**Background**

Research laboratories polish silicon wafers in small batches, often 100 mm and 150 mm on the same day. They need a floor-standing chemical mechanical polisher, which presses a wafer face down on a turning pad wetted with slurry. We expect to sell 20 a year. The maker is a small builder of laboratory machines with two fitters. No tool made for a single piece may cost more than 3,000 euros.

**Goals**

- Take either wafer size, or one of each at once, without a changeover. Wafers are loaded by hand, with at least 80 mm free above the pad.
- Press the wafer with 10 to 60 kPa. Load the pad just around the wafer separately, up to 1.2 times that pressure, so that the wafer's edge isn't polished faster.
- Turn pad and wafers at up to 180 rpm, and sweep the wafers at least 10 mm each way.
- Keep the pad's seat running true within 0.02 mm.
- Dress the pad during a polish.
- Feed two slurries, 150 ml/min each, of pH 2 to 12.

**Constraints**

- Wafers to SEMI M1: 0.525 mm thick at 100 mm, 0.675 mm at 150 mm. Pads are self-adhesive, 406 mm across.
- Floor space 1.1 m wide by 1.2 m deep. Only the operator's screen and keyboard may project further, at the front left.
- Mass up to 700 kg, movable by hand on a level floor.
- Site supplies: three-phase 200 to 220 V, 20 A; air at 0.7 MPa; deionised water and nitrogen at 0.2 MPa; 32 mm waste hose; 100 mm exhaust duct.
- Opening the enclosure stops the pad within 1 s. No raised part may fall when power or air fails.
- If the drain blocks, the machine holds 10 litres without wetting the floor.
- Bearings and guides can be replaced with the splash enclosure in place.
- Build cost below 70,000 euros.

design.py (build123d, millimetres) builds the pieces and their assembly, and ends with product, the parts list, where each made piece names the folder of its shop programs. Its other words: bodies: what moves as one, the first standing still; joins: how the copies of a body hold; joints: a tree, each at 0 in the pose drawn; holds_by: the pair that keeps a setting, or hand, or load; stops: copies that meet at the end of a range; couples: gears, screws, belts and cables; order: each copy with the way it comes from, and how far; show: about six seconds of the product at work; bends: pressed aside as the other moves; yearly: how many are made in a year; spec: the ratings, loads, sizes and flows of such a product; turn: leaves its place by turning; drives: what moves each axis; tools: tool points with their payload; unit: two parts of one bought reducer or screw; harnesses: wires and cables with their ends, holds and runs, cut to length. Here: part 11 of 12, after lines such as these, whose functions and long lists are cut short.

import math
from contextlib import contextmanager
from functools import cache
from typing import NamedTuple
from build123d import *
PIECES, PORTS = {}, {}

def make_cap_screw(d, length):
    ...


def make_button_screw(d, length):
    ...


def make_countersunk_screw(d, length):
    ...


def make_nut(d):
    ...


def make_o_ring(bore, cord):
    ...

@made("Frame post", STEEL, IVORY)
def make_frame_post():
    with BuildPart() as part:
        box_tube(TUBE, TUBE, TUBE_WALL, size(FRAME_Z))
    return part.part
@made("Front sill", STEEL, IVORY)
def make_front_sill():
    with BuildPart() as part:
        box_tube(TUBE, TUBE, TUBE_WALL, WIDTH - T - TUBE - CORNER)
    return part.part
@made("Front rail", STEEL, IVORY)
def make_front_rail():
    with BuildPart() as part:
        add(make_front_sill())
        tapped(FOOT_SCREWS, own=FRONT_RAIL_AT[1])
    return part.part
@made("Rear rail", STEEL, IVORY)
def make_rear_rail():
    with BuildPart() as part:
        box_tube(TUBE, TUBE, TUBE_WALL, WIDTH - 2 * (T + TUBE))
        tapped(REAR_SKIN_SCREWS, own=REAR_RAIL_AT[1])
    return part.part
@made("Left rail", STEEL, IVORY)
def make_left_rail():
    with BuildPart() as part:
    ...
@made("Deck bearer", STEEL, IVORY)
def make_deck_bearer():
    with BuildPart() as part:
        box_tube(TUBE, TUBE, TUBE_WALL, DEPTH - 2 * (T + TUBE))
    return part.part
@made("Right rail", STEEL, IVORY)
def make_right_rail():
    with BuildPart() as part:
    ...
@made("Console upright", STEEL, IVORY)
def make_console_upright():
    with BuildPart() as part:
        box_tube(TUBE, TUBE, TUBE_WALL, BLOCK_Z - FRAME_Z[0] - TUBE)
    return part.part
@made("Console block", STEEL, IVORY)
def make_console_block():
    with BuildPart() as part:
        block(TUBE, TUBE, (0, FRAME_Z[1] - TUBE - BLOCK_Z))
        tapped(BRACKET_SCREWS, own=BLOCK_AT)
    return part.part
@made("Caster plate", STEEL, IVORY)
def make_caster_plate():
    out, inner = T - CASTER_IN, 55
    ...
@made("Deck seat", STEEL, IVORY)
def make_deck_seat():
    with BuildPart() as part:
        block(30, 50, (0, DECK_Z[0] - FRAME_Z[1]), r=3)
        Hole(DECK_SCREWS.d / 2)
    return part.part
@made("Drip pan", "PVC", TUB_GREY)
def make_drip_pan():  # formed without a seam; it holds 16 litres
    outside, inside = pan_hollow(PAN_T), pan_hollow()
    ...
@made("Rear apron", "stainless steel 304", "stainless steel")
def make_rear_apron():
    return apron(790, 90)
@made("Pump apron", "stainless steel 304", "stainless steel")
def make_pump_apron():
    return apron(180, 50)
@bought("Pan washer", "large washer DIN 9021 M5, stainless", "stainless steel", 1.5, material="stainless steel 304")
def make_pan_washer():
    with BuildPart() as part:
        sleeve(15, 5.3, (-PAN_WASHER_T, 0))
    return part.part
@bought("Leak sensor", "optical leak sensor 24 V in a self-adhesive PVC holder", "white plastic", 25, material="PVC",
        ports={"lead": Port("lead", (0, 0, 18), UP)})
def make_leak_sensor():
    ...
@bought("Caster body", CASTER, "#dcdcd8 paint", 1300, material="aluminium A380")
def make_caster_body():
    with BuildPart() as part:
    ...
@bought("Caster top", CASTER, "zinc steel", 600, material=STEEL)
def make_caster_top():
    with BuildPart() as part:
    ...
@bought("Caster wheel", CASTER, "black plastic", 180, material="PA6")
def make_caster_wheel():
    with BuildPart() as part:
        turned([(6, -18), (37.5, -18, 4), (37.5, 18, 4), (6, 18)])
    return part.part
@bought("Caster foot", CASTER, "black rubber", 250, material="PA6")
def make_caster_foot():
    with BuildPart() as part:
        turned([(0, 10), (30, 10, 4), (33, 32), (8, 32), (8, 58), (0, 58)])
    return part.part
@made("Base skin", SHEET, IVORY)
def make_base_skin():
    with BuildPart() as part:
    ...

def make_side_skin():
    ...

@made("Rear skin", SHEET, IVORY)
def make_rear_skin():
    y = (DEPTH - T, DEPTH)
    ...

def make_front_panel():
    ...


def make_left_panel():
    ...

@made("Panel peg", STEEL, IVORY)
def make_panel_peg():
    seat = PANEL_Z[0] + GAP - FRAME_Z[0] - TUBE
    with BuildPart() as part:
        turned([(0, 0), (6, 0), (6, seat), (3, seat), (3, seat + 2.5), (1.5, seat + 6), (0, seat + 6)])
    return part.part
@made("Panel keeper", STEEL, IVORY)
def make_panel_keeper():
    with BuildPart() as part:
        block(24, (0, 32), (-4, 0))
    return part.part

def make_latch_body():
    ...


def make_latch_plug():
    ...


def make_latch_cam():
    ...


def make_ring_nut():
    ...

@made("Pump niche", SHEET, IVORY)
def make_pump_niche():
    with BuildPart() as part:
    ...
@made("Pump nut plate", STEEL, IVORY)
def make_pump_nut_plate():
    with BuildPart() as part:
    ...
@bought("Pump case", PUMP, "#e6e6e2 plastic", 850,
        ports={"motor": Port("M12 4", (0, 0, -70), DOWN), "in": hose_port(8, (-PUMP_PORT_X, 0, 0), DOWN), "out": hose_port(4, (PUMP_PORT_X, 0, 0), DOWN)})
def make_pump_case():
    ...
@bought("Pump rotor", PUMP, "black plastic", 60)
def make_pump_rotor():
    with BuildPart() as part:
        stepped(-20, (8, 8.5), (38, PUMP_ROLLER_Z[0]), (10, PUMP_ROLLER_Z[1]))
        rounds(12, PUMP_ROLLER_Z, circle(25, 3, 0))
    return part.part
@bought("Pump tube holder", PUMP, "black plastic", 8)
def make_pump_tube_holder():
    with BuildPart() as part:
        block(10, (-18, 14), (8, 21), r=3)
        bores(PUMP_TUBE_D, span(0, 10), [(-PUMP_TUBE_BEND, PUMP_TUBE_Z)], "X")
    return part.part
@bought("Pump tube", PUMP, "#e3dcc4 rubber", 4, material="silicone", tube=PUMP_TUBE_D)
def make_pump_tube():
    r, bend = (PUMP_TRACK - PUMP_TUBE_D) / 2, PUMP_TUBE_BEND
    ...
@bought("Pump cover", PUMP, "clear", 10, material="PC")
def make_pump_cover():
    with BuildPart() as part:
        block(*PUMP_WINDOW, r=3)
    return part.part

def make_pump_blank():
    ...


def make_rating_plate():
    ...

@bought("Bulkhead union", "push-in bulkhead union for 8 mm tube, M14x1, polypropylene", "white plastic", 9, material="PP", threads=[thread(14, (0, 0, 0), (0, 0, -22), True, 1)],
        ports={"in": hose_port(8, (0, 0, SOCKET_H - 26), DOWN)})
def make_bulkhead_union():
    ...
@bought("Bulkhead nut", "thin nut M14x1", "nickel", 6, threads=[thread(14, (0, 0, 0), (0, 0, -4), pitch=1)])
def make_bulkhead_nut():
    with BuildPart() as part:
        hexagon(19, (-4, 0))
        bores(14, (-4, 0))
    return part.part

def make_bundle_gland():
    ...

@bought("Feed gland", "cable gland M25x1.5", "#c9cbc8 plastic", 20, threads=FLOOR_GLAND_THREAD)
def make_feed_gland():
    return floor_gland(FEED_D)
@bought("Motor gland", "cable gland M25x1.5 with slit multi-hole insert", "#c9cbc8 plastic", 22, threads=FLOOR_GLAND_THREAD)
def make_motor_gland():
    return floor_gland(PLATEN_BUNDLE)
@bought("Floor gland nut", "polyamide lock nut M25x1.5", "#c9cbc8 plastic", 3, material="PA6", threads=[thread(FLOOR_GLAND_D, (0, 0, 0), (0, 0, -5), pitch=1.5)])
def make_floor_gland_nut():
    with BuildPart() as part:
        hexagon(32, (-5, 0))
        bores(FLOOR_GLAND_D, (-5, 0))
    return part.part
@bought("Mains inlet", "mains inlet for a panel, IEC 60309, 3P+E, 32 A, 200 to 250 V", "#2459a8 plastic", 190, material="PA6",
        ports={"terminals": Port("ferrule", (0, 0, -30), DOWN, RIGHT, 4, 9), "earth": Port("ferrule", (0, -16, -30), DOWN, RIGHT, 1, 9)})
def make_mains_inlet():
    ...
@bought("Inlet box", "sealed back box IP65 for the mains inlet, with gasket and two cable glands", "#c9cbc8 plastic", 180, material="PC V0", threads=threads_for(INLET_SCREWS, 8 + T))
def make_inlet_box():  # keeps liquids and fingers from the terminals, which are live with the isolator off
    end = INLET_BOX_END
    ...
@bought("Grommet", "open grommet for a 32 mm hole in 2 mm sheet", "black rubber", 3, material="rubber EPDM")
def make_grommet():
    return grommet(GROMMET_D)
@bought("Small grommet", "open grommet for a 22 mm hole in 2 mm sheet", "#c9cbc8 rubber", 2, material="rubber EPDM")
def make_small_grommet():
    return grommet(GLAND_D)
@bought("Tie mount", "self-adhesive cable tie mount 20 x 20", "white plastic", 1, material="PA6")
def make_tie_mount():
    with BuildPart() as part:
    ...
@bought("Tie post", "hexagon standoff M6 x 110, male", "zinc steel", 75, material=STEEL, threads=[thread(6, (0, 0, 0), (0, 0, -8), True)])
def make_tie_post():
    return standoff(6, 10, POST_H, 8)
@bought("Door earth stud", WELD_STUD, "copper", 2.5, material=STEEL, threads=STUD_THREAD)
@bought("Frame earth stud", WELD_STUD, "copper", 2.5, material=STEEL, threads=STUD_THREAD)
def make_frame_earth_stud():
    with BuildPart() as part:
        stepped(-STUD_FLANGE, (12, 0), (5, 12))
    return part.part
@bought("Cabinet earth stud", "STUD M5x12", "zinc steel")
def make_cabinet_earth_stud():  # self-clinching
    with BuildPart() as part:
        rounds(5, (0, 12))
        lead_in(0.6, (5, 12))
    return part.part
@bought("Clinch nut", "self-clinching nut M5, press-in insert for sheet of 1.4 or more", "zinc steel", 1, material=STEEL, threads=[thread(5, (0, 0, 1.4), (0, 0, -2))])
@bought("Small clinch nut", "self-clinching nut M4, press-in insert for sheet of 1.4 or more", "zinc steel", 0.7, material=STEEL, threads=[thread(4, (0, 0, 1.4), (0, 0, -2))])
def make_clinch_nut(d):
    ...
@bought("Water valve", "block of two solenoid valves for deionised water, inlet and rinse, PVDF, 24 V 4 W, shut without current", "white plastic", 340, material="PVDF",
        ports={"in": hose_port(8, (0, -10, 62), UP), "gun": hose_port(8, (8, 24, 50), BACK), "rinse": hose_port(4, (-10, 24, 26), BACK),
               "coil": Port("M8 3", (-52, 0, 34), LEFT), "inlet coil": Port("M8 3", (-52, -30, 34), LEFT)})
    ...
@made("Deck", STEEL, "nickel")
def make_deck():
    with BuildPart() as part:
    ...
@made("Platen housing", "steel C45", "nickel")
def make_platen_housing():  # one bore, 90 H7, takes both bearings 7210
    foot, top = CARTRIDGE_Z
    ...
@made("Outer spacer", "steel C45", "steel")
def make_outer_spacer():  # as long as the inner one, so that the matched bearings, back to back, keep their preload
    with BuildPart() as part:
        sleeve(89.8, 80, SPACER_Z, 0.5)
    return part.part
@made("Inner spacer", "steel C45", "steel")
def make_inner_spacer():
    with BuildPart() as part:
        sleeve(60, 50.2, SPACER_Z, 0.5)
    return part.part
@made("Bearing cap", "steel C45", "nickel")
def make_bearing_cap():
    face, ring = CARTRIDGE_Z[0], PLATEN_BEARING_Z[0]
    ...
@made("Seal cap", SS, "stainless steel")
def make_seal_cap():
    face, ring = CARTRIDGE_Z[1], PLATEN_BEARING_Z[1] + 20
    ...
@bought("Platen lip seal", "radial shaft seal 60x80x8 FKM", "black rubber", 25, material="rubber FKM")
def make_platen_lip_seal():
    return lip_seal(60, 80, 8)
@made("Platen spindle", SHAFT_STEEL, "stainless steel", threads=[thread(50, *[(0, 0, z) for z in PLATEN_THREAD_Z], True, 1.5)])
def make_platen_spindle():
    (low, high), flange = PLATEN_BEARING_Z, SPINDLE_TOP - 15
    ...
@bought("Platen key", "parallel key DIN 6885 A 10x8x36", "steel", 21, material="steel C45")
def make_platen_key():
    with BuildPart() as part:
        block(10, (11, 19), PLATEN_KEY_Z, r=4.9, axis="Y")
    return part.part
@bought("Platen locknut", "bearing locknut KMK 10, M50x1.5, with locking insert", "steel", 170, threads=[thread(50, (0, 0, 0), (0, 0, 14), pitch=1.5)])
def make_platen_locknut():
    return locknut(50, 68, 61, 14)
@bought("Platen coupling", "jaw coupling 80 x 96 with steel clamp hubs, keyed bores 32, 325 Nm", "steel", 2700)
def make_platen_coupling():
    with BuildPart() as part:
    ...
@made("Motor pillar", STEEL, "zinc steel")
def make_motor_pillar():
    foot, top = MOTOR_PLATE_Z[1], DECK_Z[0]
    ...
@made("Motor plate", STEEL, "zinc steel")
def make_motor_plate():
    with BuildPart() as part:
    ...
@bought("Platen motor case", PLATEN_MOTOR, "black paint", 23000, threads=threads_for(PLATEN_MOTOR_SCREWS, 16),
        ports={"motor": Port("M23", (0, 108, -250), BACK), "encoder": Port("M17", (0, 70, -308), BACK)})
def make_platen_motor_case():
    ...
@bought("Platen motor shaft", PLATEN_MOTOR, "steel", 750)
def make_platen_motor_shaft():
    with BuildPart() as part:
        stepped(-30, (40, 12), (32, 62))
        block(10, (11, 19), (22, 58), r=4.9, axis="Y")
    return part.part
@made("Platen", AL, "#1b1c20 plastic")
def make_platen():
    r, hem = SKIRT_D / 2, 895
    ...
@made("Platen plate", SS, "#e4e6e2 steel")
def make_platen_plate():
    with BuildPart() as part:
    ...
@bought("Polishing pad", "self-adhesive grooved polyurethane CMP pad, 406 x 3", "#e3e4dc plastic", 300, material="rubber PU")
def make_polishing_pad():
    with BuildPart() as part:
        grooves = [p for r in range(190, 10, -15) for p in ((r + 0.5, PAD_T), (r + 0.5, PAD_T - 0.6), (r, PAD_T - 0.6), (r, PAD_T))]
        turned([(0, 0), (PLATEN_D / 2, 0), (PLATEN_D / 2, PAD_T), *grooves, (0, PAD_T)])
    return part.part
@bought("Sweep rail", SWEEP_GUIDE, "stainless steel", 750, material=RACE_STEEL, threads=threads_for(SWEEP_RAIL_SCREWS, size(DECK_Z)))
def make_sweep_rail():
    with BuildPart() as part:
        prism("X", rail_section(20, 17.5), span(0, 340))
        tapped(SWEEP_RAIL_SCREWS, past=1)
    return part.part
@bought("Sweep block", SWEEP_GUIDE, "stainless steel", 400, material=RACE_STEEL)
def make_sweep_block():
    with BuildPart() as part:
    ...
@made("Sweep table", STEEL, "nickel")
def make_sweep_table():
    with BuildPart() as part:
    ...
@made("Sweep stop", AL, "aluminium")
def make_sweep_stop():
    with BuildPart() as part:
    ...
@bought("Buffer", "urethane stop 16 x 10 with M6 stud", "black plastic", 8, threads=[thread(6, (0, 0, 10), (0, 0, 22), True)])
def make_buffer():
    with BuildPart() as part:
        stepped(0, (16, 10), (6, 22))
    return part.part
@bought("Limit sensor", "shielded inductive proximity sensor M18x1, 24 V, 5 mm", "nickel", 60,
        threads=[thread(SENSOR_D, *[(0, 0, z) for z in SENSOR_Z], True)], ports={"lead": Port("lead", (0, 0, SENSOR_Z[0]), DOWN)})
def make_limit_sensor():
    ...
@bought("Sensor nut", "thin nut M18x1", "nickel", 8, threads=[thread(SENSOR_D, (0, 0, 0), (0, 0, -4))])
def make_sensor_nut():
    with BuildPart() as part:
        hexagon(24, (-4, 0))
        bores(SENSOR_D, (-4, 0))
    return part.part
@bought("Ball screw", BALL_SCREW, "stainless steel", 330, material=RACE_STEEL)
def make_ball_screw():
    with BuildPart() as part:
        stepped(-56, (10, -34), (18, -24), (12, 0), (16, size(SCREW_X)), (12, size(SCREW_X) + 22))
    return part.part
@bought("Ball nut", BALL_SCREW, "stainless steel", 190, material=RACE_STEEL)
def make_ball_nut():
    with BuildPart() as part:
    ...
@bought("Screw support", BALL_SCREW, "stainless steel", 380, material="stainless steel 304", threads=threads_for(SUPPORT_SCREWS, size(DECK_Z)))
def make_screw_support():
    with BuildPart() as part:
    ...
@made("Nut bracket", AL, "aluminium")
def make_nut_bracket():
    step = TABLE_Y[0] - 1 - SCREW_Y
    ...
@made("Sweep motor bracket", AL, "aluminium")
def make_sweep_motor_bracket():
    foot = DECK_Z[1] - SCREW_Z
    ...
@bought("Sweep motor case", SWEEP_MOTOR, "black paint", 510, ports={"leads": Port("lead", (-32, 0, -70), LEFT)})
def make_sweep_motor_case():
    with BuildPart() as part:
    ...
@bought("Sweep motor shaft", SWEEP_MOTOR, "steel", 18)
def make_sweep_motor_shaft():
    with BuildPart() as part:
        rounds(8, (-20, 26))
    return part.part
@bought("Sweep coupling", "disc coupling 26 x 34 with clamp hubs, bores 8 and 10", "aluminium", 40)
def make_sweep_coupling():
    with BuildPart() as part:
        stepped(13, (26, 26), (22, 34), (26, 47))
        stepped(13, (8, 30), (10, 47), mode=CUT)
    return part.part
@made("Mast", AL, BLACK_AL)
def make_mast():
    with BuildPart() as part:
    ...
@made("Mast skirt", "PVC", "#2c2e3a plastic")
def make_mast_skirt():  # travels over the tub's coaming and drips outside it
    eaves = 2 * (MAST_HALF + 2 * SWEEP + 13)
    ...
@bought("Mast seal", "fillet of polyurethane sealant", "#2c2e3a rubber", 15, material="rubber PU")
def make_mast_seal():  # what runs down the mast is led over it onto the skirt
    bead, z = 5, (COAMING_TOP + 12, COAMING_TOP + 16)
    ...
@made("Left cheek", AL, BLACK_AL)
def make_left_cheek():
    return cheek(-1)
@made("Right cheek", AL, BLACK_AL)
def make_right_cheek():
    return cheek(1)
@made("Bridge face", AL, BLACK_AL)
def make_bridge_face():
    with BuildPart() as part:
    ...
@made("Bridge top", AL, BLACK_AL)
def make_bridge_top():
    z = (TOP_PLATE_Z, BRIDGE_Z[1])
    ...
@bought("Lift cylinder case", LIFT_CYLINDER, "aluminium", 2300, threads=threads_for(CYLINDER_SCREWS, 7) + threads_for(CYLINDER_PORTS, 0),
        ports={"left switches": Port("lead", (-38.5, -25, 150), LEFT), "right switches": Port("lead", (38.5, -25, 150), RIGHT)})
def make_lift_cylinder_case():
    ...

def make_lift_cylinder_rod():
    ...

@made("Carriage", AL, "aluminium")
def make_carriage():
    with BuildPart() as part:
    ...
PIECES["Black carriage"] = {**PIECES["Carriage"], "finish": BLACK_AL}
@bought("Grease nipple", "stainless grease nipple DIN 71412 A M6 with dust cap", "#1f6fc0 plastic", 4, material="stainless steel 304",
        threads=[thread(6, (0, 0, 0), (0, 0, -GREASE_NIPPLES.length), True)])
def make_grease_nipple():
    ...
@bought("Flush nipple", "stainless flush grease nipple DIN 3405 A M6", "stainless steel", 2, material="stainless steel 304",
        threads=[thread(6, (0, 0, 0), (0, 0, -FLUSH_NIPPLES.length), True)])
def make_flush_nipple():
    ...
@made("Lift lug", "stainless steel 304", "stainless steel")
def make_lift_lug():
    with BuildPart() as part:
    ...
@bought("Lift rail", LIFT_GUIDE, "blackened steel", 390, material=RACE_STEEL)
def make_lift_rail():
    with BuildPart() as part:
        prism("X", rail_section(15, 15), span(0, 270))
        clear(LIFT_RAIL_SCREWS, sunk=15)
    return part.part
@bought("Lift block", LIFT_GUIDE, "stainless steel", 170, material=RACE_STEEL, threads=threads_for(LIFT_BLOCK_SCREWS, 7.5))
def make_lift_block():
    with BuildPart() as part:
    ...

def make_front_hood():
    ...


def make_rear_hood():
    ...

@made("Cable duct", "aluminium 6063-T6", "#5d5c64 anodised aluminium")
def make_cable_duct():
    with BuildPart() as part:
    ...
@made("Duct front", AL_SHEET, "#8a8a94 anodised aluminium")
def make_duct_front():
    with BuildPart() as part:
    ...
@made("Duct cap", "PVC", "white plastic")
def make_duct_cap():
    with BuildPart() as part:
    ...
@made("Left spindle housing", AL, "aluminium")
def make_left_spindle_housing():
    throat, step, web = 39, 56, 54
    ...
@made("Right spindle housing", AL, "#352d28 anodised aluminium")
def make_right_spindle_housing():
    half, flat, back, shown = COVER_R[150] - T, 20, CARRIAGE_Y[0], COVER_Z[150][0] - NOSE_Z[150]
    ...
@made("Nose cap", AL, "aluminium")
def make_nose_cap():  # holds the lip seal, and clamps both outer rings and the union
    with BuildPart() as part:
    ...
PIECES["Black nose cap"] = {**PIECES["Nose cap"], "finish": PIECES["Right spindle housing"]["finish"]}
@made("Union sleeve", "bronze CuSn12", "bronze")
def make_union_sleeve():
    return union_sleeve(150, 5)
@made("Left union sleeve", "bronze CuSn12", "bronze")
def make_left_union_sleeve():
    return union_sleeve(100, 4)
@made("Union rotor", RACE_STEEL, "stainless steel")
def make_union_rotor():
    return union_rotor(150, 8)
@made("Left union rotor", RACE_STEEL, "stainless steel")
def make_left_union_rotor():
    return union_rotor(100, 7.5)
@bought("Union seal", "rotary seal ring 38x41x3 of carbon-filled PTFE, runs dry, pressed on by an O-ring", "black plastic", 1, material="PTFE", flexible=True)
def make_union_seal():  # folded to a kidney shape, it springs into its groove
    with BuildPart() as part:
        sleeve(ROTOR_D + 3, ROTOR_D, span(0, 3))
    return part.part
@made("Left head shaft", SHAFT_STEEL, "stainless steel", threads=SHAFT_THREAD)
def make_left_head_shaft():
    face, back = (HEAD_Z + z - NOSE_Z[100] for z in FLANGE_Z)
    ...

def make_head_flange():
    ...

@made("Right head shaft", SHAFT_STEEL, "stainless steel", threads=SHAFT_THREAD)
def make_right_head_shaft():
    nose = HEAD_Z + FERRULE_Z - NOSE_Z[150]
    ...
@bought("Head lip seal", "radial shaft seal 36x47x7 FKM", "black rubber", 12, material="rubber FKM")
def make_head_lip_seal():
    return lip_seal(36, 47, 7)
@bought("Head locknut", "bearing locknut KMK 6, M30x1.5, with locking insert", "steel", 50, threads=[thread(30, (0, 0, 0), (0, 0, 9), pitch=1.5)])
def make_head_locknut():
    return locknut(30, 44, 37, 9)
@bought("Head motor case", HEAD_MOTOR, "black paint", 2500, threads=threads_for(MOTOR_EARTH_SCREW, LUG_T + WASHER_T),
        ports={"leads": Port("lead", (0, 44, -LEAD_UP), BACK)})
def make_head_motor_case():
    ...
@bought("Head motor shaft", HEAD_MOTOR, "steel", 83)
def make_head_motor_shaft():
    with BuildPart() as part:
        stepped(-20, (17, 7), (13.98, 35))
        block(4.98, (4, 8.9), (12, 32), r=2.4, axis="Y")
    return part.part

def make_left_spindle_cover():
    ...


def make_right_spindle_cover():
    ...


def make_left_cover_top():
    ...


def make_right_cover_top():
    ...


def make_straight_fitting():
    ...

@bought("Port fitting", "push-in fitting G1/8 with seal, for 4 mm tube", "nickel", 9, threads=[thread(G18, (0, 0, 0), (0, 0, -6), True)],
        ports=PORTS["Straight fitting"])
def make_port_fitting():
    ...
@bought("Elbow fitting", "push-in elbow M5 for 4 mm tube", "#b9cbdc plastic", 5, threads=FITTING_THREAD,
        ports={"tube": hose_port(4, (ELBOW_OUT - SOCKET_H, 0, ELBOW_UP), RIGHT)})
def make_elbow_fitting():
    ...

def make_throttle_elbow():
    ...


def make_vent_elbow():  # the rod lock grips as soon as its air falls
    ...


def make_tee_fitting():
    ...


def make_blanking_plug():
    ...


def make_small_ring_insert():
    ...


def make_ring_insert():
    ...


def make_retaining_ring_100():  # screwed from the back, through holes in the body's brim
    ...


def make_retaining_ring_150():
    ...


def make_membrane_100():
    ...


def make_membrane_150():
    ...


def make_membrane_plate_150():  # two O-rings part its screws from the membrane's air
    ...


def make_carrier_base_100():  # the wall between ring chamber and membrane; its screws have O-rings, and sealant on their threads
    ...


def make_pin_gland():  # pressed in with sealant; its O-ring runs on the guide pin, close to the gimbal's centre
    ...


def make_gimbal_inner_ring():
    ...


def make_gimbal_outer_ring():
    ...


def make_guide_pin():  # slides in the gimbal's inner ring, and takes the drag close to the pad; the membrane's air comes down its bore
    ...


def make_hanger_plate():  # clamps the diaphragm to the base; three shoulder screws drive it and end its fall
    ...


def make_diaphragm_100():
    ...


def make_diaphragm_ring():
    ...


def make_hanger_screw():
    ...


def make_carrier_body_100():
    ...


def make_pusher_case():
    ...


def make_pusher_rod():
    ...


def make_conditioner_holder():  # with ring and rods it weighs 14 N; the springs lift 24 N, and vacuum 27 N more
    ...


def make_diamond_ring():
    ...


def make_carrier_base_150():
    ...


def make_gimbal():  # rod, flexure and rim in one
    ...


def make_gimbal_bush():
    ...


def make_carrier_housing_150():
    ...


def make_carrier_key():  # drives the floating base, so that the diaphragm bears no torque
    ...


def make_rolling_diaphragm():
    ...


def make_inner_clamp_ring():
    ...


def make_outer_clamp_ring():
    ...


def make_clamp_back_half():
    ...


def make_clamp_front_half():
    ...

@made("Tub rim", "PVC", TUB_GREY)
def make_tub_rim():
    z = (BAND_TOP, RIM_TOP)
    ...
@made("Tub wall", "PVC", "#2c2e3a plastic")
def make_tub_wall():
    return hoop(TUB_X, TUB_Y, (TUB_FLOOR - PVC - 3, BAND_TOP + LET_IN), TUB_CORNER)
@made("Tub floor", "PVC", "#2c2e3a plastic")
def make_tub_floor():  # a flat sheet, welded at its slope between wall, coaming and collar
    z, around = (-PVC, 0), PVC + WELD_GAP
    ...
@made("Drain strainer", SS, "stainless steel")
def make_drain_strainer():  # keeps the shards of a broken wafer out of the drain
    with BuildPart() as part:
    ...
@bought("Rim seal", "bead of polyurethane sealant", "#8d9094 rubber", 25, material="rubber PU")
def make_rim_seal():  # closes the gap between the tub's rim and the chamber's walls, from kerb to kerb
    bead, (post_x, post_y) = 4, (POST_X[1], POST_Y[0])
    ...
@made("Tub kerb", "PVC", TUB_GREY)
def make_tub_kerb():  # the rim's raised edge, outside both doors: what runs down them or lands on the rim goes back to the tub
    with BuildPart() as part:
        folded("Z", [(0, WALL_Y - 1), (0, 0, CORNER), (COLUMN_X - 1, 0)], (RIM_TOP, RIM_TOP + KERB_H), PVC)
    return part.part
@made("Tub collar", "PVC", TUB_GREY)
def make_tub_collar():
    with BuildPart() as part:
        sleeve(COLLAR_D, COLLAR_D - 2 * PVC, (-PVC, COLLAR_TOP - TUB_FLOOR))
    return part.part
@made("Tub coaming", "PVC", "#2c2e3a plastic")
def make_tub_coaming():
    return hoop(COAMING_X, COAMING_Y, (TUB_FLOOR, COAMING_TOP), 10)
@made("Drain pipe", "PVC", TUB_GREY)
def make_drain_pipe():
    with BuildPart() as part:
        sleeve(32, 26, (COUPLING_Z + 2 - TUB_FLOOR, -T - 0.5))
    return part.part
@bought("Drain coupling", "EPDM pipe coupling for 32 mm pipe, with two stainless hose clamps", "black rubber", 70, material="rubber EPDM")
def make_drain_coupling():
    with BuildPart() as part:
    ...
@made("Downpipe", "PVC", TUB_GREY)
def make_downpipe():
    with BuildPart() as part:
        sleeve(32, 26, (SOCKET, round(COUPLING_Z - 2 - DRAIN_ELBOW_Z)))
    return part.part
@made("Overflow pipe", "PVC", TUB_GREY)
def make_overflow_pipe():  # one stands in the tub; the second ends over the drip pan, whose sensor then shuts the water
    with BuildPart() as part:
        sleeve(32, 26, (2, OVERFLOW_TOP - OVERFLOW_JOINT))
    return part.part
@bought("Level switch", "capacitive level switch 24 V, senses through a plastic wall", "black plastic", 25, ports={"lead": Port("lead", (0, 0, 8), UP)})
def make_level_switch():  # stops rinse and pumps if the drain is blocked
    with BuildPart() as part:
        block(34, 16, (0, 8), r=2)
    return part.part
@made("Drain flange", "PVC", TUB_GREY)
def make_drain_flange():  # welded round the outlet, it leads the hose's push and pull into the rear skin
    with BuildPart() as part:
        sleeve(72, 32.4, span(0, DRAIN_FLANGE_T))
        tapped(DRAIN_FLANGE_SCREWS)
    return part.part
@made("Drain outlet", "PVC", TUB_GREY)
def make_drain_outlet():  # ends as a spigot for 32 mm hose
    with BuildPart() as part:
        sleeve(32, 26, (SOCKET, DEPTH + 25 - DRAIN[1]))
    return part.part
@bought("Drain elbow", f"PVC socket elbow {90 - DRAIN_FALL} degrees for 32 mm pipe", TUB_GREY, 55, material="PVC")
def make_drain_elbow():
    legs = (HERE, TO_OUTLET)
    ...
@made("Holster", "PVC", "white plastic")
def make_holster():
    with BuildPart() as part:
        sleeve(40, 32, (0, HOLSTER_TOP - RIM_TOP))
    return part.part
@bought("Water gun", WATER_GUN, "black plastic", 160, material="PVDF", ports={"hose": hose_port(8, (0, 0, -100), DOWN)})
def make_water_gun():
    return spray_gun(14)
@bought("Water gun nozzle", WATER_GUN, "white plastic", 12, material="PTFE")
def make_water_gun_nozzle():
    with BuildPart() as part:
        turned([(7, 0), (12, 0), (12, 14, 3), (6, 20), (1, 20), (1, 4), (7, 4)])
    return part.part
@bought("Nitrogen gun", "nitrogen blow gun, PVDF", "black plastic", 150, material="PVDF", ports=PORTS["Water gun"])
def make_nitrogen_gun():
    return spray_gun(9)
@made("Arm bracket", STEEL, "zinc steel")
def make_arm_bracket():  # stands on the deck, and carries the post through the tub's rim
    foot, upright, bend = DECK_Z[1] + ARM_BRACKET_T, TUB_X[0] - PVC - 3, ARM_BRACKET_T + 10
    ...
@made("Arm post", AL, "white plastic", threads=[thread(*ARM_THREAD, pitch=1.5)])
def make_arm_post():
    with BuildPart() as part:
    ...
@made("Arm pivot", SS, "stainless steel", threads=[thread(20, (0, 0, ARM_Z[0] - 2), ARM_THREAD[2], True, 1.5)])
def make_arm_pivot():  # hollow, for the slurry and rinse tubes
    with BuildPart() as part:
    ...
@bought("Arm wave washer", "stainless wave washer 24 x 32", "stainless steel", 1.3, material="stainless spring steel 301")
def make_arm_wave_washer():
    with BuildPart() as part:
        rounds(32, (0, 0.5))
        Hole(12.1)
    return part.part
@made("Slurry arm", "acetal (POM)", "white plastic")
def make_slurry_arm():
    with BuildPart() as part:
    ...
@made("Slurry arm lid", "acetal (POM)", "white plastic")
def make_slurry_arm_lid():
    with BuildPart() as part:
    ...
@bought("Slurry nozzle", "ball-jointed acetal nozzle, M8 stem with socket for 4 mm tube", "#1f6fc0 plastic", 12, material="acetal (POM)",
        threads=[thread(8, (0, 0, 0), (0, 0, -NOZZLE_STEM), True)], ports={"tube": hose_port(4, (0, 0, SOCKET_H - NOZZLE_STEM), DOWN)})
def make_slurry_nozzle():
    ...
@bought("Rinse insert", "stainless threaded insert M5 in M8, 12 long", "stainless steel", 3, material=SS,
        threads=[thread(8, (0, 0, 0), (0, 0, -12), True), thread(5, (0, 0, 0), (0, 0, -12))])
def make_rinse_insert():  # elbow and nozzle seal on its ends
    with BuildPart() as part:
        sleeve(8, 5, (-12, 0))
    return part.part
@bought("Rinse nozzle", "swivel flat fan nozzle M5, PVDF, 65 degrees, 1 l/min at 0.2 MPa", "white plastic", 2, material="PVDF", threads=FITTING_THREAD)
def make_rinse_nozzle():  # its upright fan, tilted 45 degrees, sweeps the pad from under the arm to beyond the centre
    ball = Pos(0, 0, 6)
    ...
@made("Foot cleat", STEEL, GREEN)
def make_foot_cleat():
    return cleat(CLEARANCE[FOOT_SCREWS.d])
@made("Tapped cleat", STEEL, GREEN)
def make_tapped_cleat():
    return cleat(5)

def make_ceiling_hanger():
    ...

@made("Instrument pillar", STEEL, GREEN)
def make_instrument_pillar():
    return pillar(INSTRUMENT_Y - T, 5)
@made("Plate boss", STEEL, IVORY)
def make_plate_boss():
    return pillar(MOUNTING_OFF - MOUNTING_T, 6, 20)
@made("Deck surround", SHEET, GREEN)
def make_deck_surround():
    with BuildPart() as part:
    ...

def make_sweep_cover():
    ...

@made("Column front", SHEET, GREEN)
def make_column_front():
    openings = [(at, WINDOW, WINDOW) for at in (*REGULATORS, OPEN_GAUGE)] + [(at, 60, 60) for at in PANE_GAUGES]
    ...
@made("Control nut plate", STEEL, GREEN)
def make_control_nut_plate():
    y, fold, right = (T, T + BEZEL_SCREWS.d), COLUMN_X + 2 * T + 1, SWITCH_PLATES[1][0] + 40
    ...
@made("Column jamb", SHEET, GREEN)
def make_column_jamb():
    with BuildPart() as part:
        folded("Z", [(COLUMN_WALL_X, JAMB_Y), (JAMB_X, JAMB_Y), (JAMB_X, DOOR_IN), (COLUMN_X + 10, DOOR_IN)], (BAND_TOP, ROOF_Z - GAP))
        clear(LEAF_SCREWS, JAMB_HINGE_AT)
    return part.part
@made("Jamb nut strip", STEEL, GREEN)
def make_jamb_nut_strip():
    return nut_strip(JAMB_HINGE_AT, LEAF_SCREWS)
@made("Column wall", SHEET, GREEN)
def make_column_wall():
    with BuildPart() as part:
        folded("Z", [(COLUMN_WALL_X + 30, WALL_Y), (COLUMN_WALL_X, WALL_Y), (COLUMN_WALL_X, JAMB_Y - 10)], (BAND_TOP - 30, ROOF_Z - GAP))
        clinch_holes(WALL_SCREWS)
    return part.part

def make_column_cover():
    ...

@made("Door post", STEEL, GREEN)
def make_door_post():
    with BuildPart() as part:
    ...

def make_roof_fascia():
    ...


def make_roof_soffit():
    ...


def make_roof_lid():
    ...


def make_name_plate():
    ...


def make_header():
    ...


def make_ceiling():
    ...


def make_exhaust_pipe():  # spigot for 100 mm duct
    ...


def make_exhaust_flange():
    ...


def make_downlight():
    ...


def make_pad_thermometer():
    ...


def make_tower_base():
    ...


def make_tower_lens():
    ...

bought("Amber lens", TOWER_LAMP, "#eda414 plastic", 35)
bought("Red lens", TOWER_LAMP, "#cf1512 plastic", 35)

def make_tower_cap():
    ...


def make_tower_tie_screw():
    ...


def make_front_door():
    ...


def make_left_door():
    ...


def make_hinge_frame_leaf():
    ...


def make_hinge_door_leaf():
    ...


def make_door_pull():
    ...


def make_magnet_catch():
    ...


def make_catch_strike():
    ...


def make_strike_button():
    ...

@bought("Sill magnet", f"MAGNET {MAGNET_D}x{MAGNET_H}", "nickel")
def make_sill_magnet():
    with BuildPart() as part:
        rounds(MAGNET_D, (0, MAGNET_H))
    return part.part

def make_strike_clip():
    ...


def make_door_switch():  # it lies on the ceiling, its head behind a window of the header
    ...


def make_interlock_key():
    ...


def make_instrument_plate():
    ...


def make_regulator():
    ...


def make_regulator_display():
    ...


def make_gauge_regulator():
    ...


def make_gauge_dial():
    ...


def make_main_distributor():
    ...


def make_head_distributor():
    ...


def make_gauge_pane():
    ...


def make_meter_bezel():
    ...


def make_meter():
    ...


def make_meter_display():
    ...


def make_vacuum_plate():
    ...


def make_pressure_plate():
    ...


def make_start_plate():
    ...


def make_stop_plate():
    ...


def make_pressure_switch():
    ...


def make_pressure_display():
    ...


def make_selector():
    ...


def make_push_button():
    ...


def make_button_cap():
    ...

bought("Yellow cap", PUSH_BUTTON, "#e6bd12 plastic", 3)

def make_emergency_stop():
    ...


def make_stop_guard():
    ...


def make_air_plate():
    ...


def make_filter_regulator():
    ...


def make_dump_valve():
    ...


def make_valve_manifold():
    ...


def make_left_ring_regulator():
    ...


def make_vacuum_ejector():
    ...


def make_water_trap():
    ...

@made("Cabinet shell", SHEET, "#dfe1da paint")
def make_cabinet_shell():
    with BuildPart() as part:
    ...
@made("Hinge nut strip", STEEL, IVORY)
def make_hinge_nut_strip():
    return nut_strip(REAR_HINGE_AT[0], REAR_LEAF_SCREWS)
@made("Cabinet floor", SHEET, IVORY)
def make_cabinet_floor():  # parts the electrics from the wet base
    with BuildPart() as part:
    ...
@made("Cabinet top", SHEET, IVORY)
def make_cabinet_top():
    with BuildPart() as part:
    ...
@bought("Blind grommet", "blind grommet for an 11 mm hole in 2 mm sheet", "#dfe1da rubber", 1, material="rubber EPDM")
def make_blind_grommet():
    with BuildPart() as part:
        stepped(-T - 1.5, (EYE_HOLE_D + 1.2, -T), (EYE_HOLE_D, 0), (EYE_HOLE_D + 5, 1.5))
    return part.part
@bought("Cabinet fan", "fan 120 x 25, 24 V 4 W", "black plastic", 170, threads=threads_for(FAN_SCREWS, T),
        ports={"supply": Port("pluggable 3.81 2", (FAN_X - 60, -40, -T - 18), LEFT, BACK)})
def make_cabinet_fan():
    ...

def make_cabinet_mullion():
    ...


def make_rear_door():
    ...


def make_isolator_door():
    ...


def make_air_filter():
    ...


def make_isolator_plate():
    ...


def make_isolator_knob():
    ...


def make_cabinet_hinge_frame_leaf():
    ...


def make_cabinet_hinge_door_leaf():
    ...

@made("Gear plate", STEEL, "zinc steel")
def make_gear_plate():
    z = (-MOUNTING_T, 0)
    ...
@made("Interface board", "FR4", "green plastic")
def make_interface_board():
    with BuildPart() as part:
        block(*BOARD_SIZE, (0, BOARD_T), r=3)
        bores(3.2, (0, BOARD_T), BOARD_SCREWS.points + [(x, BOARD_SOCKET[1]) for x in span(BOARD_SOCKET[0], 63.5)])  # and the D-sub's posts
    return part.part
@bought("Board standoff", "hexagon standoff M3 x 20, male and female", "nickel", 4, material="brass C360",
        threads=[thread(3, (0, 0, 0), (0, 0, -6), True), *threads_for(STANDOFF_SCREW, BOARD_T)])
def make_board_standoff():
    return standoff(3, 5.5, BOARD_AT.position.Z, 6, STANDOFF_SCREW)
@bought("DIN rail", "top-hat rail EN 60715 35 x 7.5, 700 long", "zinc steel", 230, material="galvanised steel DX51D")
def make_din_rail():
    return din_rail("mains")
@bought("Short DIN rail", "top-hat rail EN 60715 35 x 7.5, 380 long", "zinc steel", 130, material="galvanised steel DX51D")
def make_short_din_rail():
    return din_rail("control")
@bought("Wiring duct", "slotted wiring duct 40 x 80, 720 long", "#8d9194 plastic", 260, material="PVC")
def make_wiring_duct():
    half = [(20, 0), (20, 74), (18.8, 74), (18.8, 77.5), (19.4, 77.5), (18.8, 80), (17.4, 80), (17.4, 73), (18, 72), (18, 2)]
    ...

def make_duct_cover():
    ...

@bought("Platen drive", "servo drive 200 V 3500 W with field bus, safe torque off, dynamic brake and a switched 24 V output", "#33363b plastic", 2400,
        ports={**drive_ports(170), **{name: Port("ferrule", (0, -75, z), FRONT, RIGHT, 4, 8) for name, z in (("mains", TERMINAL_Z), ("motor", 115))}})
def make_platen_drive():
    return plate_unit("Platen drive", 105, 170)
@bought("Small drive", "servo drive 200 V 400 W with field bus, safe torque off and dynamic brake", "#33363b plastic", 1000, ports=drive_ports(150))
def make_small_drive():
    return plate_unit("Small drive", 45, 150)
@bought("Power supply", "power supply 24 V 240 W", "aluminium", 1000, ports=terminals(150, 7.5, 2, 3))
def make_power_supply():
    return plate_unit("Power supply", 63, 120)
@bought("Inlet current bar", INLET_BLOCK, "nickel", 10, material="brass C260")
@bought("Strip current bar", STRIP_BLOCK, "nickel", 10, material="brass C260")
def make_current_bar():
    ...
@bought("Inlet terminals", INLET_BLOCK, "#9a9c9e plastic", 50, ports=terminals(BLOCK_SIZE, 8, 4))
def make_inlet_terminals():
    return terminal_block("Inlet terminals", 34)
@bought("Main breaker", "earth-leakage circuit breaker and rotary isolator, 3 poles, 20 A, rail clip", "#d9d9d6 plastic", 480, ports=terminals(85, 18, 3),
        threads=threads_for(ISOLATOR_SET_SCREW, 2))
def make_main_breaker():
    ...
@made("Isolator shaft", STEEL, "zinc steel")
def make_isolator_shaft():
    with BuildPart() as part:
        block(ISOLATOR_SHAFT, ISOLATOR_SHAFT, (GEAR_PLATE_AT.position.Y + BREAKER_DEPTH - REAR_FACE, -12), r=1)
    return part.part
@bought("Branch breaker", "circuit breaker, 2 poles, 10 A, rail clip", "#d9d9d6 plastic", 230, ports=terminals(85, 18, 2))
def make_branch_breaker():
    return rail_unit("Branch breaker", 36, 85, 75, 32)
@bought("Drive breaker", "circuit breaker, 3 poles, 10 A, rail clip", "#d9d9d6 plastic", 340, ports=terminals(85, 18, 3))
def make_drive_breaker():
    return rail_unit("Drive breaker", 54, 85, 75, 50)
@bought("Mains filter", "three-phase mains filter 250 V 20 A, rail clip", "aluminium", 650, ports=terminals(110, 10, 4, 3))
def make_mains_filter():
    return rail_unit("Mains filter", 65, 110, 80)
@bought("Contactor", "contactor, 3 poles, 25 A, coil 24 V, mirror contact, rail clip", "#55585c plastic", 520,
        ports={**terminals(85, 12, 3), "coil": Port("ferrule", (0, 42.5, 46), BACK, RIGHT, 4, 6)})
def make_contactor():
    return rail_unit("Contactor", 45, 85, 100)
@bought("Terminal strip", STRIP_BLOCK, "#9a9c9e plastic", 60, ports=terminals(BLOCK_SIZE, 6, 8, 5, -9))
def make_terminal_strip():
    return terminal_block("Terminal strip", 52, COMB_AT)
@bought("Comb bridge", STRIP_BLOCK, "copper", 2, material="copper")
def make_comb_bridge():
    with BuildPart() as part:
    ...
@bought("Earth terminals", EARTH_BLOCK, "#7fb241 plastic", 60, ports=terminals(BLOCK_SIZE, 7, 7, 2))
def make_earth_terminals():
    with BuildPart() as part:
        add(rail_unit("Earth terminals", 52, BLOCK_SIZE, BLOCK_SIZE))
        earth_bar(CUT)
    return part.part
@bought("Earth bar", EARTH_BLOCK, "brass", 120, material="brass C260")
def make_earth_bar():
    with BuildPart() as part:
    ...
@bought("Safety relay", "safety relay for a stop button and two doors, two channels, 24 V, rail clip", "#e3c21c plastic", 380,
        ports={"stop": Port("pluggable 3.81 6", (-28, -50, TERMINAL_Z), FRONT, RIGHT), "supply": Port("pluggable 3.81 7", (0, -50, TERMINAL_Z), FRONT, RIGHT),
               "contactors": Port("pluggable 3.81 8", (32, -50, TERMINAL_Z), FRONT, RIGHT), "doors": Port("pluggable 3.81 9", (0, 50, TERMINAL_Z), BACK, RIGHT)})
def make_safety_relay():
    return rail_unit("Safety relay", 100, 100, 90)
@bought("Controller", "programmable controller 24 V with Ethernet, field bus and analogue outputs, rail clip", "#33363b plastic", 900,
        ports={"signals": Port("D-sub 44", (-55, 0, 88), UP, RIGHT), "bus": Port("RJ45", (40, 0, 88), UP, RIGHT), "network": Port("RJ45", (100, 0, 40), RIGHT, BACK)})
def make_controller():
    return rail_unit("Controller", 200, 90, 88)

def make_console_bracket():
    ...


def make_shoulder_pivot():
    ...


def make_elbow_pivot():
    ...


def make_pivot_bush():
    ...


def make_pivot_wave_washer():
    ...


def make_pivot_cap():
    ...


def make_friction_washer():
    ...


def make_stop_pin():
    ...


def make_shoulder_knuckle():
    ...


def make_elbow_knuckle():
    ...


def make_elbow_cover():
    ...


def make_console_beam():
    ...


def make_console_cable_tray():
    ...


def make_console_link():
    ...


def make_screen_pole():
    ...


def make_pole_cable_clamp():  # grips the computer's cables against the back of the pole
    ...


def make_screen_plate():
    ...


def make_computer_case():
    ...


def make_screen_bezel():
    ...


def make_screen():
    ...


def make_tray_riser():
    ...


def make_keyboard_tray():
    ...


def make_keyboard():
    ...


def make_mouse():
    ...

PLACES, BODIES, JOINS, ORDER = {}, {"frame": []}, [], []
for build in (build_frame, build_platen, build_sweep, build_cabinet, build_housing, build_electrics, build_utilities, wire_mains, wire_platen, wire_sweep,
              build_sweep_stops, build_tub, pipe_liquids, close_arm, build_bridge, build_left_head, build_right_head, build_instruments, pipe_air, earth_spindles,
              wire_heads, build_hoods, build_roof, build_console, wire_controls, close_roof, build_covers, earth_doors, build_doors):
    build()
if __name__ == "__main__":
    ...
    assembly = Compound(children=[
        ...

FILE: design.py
        *[at * make_lift_cylinder_rod() for at in PLACES["Lift cylinder rod"]],  # Lift cylinder rod
        *[at * make_cap_screw(10, 55) for at in PLACES["Cap screw M10x55"]],  # Cap screw M10x55
        *[at * make_vent_elbow() for at in PLACES["Vent elbow"]],  # Vent elbow
        *[at * make_throttle_elbow() for at in PLACES["Throttle elbow"]],  # Throttle elbow
        *[at * make_carrier_body_100() for at in PLACES["Carrier body 100"]],  # Carrier body 100
        *[at * make_guide_pin() for at in PLACES["Guide pin"]],  # Guide pin
        *[at * make_hanger_plate() for at in PLACES["Hanger plate"]],  # Hanger plate
        *[at * make_hanger_screw() for at in PLACES["Hanger screw"]],  # Hanger screw
        *[at * make_diaphragm_100() for at in PLACES["Diaphragm 100"]],  # Diaphragm 100
        *[at * make_diaphragm_ring() for at in PLACES["Diaphragm ring"]],  # Diaphragm ring
        *[at * make_countersunk_screw(3, 8) for at in PLACES["Countersunk screw M3x8"]],  # Countersunk screw M3x8
        *[at * make_carrier_base_100() for at in PLACES["Carrier base 100"]],  # Carrier base 100
        *[at * make_gimbal_outer_ring() for at in PLACES["Gimbal outer ring"]],  # Gimbal outer ring
        *[at * make_gimbal_inner_ring() for at in PLACES["Gimbal inner ring"]],  # Gimbal inner ring
        *[at * make_pin_gland() for at in PLACES["Pin gland"]],  # Pin gland
        *[at * make_o_ring(12, 2) for at in PLACES["O-ring 12x2"]],  # O-ring 12x2
        *[at * make_o_ring(5, 1.5) for at in PLACES["O-ring 5x1.5"]],  # O-ring 5x1.5
        *[at * make_countersunk_screw(4, 25) for at in PLACES["Countersunk screw M4x25"]],  # Countersunk screw M4x25
        *[at * make_membrane_100() for at in PLACES["Membrane 100"]],  # Membrane 100
        *[at * make_retaining_ring_100() for at in PLACES["Retaining ring 100"]],  # Retaining ring 100
        *[at * make_small_ring_insert() for at in PLACES["Small ring insert"]],  # Small ring insert
        *[at * make_pusher_case() for at in PLACES["Pusher case"]],  # Pusher case
        *[at * make_pusher_rod() for at in PLACES["Pusher rod"]],  # Pusher rod
        *[at * make_head_flange() for at in PLACES["Head flange"]],  # Head flange
        *[at * make_tee_fitting() for at in PLACES["Tee fitting"]],  # Tee fitting
        *[at * make_blanking_plug() for at in PLACES["Blanking plug"]],  # Blanking plug
        *[at * make_conditioner_holder() for at in PLACES["Conditioner holder"]],  # Conditioner holder
        *[at * make_countersunk_screw(4, 35) for at in PLACES["Countersunk screw M4x35"]],  # Countersunk screw M4x35
        *[at * make_diamond_ring() for at in PLACES["Diamond ring"]],  # Diamond ring
        *[at * make_countersunk_screw(4, 12) for at in PLACES["Countersunk screw M4x12"]],  # Countersunk screw M4x12
        *[at * make_straight_fitting() for at in PLACES["Straight fitting"]],  # Straight fitting
        *[at * make_carrier_base_150() for at in PLACES["Carrier base 150"]],  # Carrier base 150
        *[at * make_membrane_plate_150() for at in PLACES["Membrane plate 150"]],  # Membrane plate 150
        *[at * make_o_ring(125, 2) for at in PLACES["O-ring 125x2"]],  # O-ring 125x2
        *[at * make_o_ring(56, 1.5) for at in PLACES["O-ring 56x1.5"]],  # O-ring 56x1.5
        *[at * make_gimbal() for at in PLACES["Gimbal"]],  # Gimbal
        *[at * make_o_ring(7.5, 1.5) for at in PLACES["O-ring 7.5x1.5"]],  # O-ring 7.5x1.5
        *[at * make_carrier_housing_150() for at in PLACES["Carrier housing 150"]],  # Carrier housing 150
        *[at * make_gimbal_bush() for at in PLACES["Gimbal bush"]],  # Gimbal bush
        *[at * make_rolling_diaphragm() for at in PLACES["Rolling diaphragm"]],  # Rolling diaphragm
        *[at * make_inner_clamp_ring() for at in PLACES["Inner clamp ring"]],  # Inner clamp ring
        *[at * make_outer_clamp_ring() for at in PLACES["Outer clamp ring"]],  # Outer clamp ring
        *[at * make_membrane_150() for at in PLACES["Membrane 150"]],  # Membrane 150
        *[at * make_retaining_ring_150() for at in PLACES["Retaining ring 150"]],  # Retaining ring 150
        *[at * make_ring_insert() for at in PLACES["Ring insert"]],  # Ring insert
        *[at * make_carrier_key() for at in PLACES["Carrier key"]],  # Carrier key
        *[at * make_clamp_back_half() for at in PLACES["Clamp back half"]],  # Clamp back half
        *[at * make_clamp_front_half() for at in PLACES["Clamp front half"]],  # Clamp front half
        *[at * make_gauge_pane() for at in PLACES["Gauge pane"]],  # Gauge pane
        *[at * make_instrument_plate() for at in PLACES["Instrument plate"]],  # Instrument plate
        *[at * make_regulator() for at in PLACES["Ring regulator"]],  # Ring regulator
        *[at * make_regulator_display() for at in PLACES["Ring regulator display"]],  # Ring regulator display
        *[at * make_regulator() for at in PLACES["Regulator"]],  # Regulator
        *[at * make_regulator_display() for at in PLACES["Regulator display"]],  # Regulator display
        *[at * make_regulator() for at in PLACES["Conditioner regulator"]],  # Conditioner regulator
        *[at * make_regulator_display() for at in PLACES["Conditioner regulator display"]],  # Conditioner regulator display
        *[at * make_gauge_regulator() for at in PLACES["Gauge regulator"]],  # Gauge regulator
        *[at * make_gauge_dial() for at in PLACES["Gauge dial"]],  # Gauge dial
        *[at * make_main_distributor() for at in PLACES["Main distributor"]],  # Main distributor
        *[at * make_head_distributor() for at in PLACES["Head distributor"]],  # Head distributor
        *[at * make_meter_bezel() for at in PLACES["Meter bezel"]],  # Meter bezel
        *[at * make_button_screw(3, 14) for at in PLACES["Button screw M3x14"]],  # Button screw M3x14
        *[at * make_meter() for at in PLACES["Meter"]],  # Meter
        *[at * make_meter_display() for at in PLACES["Meter display"]],  # Meter display
        *[at * make_vacuum_plate() for at in PLACES["Vacuum plate"]],  # Vacuum plate
        *[at * make_pressure_switch() for at in PLACES["Pressure switch"]],  # Pressure switch
        *[at * make_pressure_display() for at in PLACES["Pressure display"]],  # Pressure display
        *[at * make_pressure_plate() for at in PLACES["Pressure plate"]],  # Pressure plate
        *[at * make_start_plate() for at in PLACES["Start plate"]],  # Start plate
        *[at * make_selector() for at in PLACES["Selector"]],  # Selector
        *[at * make_push_button() for at in PLACES["Push button"]],  # Push button
        *[at * make_button_cap() for at in PLACES["Green cap"]],  # Green cap
        *[at * make_ring_nut() for at in PLACES["Ring nut"]],  # Ring nut
        *[at * make_stop_plate() for at in PLACES["Stop plate"]],  # Stop plate
        *[at * make_button_cap() for at in PLACES["Yellow cap"]],  # Yellow cap
        *[at * make_stop_guard() for at in PLACES["Stop guard"]],  # Stop guard
        *[at * make_emergency_stop() for at in PLACES["Emergency stop"]],  # Emergency stop
        *[at * make_air_plate() for at in PLACES["Air plate"]],  # Air plate
        *[at * make_filter_regulator() for at in PLACES["Filter regulator"]],  # Filter regulator
        *[at * make_dump_valve() for at in PLACES["Dump valve"]],  # Dump valve
        *[at * make_valve_manifold() for at in PLACES["Valve manifold"]],  # Valve manifold
        *[at * make_vacuum_ejector() for at in PLACES["Vacuum ejector"]],  # Vacuum ejector
        *[at * make_water_trap() for at in PLACES["Water trap"]],  # Water trap
        *[at * make_left_ring_regulator() for at in PLACES["Left ring regulator"]],  # Left ring regulator
        *[at * make_bundle_gland() for at in PLACES["Bundle gland"]],  # Bundle gland
        *[at * make_ring_nut() for at in PLACES["Gland nut"]],  # Gland nut
        *[at * make_left_spindle_cover() for at in PLACES["Left spindle cover"]],  # Left spindle cover
        *[at * make_left_cover_top() for at in PLACES["Left cover top"]],  # Left cover top
        *[at * make_button_screw(4, 10) for at in PLACES["Button screw M4x10"]],  # Button screw M4x10
        *[at * make_right_spindle_cover() for at in PLACES["Right spindle cover"]],  # Right spindle cover
        *[at * make_right_cover_top() for at in PLACES["Right cover top"]],  # Right cover top
        *[at * make_rear_hood() for at in PLACES["Rear hood"]],  # Rear hood
        *[at * make_front_hood() for at in PLACES["Front hood"]],  # Front hood
        *[at * make_header() for at in PLACES["Header"]],  # Header
        *[at * make_ceiling() for at in PLACES["Ceiling"]],  # Ceiling
        *[at * make_ceiling_hanger() for at in PLACES["Ceiling hanger"]],  # Ceiling hanger
        *[at * make_door_switch() for at in PLACES["Door switch"]],  # Door switch
        *[at * make_roof_fascia() for at in PLACES["Roof fascia"]],  # Roof fascia
        *[at * make_roof_soffit() for at in PLACES["Roof soffit"]],  # Roof soffit
        *[at * make_exhaust_pipe() for at in PLACES["Exhaust pipe"]],  # Exhaust pipe
        *[at * make_exhaust_flange() for at in PLACES["Exhaust flange"]],  # Exhaust flange
        *[at * make_button_screw(4, 14) for at in PLACES["Button screw M4x14"]],  # Button screw M4x14
        *[at * make_downlight() for at in PLACES["Downlight"]],  # Downlight
        *[at * make_pad_thermometer() for at in PLACES["Pad thermometer"]],  # Pad thermometer
        *[at * make_magnet_catch() for at in PLACES["Magnet catch"]],  # Magnet catch
        *[at * make_name_plate() for at in PLACES["Name plate"]],  # Name plate
        *[at * make_roof_lid() for at in PLACES["Roof lid"]],  # Roof lid
        *[at * make_tower_lens() for at in PLACES["Green lens"]],  # Green lens
        *[at * make_tower_lens() for at in PLACES["Amber lens"]],  # Amber lens
        *[at * make_tower_lens() for at in PLACES["Red lens"]],  # Red lens
        *[at * make_tower_cap() for at in PLACES["Tower cap"]],  # Tower cap
        *[at * make_tower_base() for at in PLACES["Tower base"]],  # Tower base
        *[at * make_tower_tie_screw() for at in PLACES["Tower tie screw"]],  # Tower tie screw
        *[at * make_left_panel() for at in PLACES["Left panel"]],  # Left panel
        *[at * make_latch_body() for at in PLACES["Latch body"]],  # Latch body
        *[at * make_latch_plug() for at in PLACES["Latch plug"]],  # Latch plug
        *[at * make_latch_cam() for at in PLACES["Latch cam"]],  # Latch cam
        *[at * make_console_bracket() for at in PLACES["Console bracket"]],  # Console bracket
        *[at * make_shoulder_pivot() for at in PLACES["Shoulder pivot"]],  # Shoulder pivot
        *[at * make_stop_pin() for at in PLACES["Stop pin"]],  # Stop pin
        *[at * make_friction_washer() for at in PLACES["Friction washer"]],  # Friction washer
        *[at * make_console_beam() for at in PLACES["Console beam"]],  # Console beam
        *[at * make_shoulder_knuckle() for at in PLACES["Shoulder knuckle"]],  # Shoulder knuckle
        *[at * make_elbow_knuckle() for at in PLACES["Elbow knuckle"]],  # Elbow knuckle
        *[at * make_elbow_cover() for at in PLACES["Elbow cover"]],  # Elbow cover
        *[at * make_console_cable_tray() for at in PLACES["Console cable tray"]],  # Console cable tray
        *[at * make_pivot_bush() for at in PLACES["Pivot bush"]],  # Pivot bush
        *[at * make_elbow_pivot() for at in PLACES["Elbow pivot"]],  # Elbow pivot
        *[at * make_pivot_wave_washer() for at in PLACES["Pivot wave washer"]],  # Pivot wave washer
        *[at * make_pivot_cap() for at in PLACES["Pivot cap"]],  # Pivot cap
        *[at * make_countersunk_screw(8, 20) for at in PLACES["Countersunk screw M8x20"]],  # Countersunk screw M8x20
        *[at * make_console_link() for at in PLACES["Console link"]],  # Console link
        *[at * make_screen_pole() for at in PLACES["Screen pole"]],  # Screen pole
        *[at * make_pole_cable_clamp() for at in PLACES["Pole cable clamp"]],  # Pole cable clamp
        *[at * make_tray_riser() for at in PLACES["Tray riser"]],  # Tray riser
        *[at * make_keyboard_tray() for at in PLACES["Keyboard tray"]],  # Keyboard tray
        *[at * make_button_screw(5, 12) for at in PLACES["Button screw M5x12"]],  # Button screw M5x12
        *[at * make_screen_plate() for at in PLACES["Screen plate"]],  # Screen plate
        *[at * make_countersunk_screw(6, 20) for at in PLACES["Countersunk screw M6x20"]],  # Countersunk screw M6x20
        *[at * make_computer_case() for at in PLACES["Computer case"]],  # Computer case
        *[at * make_screen_bezel() for at in PLACES["Screen bezel"]],  # Screen bezel
        *[at * make_screen() for at in PLACES["Screen"]],  # Screen
        *[at * make_keyboard() for at in PLACES["Keyboard"]],  # Keyboard
        *[at * make_mouse() for at in PLACES["Mouse"]],  # Mouse
        *[at * make_pump_blank() for at in PLACES["Pump blank"]],  # Pump blank
        *[at * make_rating_plate() for at in PLACES["Rating plate"]],  # Rating plate
        *[at * make_front_panel() for at in PLACES["Front panel"]],  # Front panel
        *[at * make_side_skin() for at in PLACES["Side skin"]],  # Side skin
        *[at * make_column_cover() for at in PLACES["Column cover"]],  # Column cover
        *[at * make_sweep_cover() for at in PLACES["Sweep cover"]],  # Sweep cover
        *[at * make_duct_cover() for at in PLACES["Duct cover"]],  # Duct cover
        *[at * make_front_door() for at in PLACES["Front door"]],  # Front door
        *[at * make_hinge_door_leaf() for at in PLACES["Hinge door leaf"]],  # Hinge door leaf
        *[at * make_hinge_frame_leaf() for at in PLACES["Hinge frame leaf"]],  # Hinge frame leaf
        *[at * make_door_pull() for at in PLACES["Door pull"]],  # Door pull
        *[at * make_interlock_key() for at in PLACES["Interlock key"]],  # Interlock key
        *[at * make_nut(4) for at in PLACES["Nut M4"]],  # Nut M4
        *[at * make_strike_clip() for at in PLACES["Strike clip"]],  # Strike clip
        *[at * make_catch_strike() for at in PLACES["Catch strike"]],  # Catch strike
        *[at * make_strike_button() for at in PLACES["Strike button"]],  # Strike button
        *[at * make_left_door() for at in PLACES["Left door"]],  # Left door
        *[at * make_cabinet_mullion() for at in PLACES["Cabinet mullion"]],  # Cabinet mullion
        *[at * make_countersunk_screw(5, 10) for at in PLACES["Countersunk screw M5x10"]],  # Countersunk screw M5x10
        *[at * make_isolator_door() for at in PLACES["Isolator door"]],  # Isolator door
        *[at * make_cabinet_hinge_door_leaf() for at in PLACES["Cabinet hinge door leaf"]],  # Cabinet hinge door leaf
        *[at * make_cabinet_hinge_frame_leaf() for at in PLACES["Cabinet hinge frame leaf"]],  # Cabinet hinge frame leaf
        *[at * make_rear_door() for at in PLACES["Rear door"]],  # Rear door
        *[at * make_isolator_plate() for at in PLACES["Isolator plate"]],  # Isolator plate
        *[at * make_isolator_knob() for at in PLACES["Isolator knob"]],  # Isolator knob
        *[at * make_air_filter() for at in PLACES["Air filter"]],  # Air filter
    ])

product = {
    "name": "Two-head CMP polisher",
    "yearly": 20,

    "pieces": PIECES,
    "bodies": BODIES,
    "joins": JOINS,
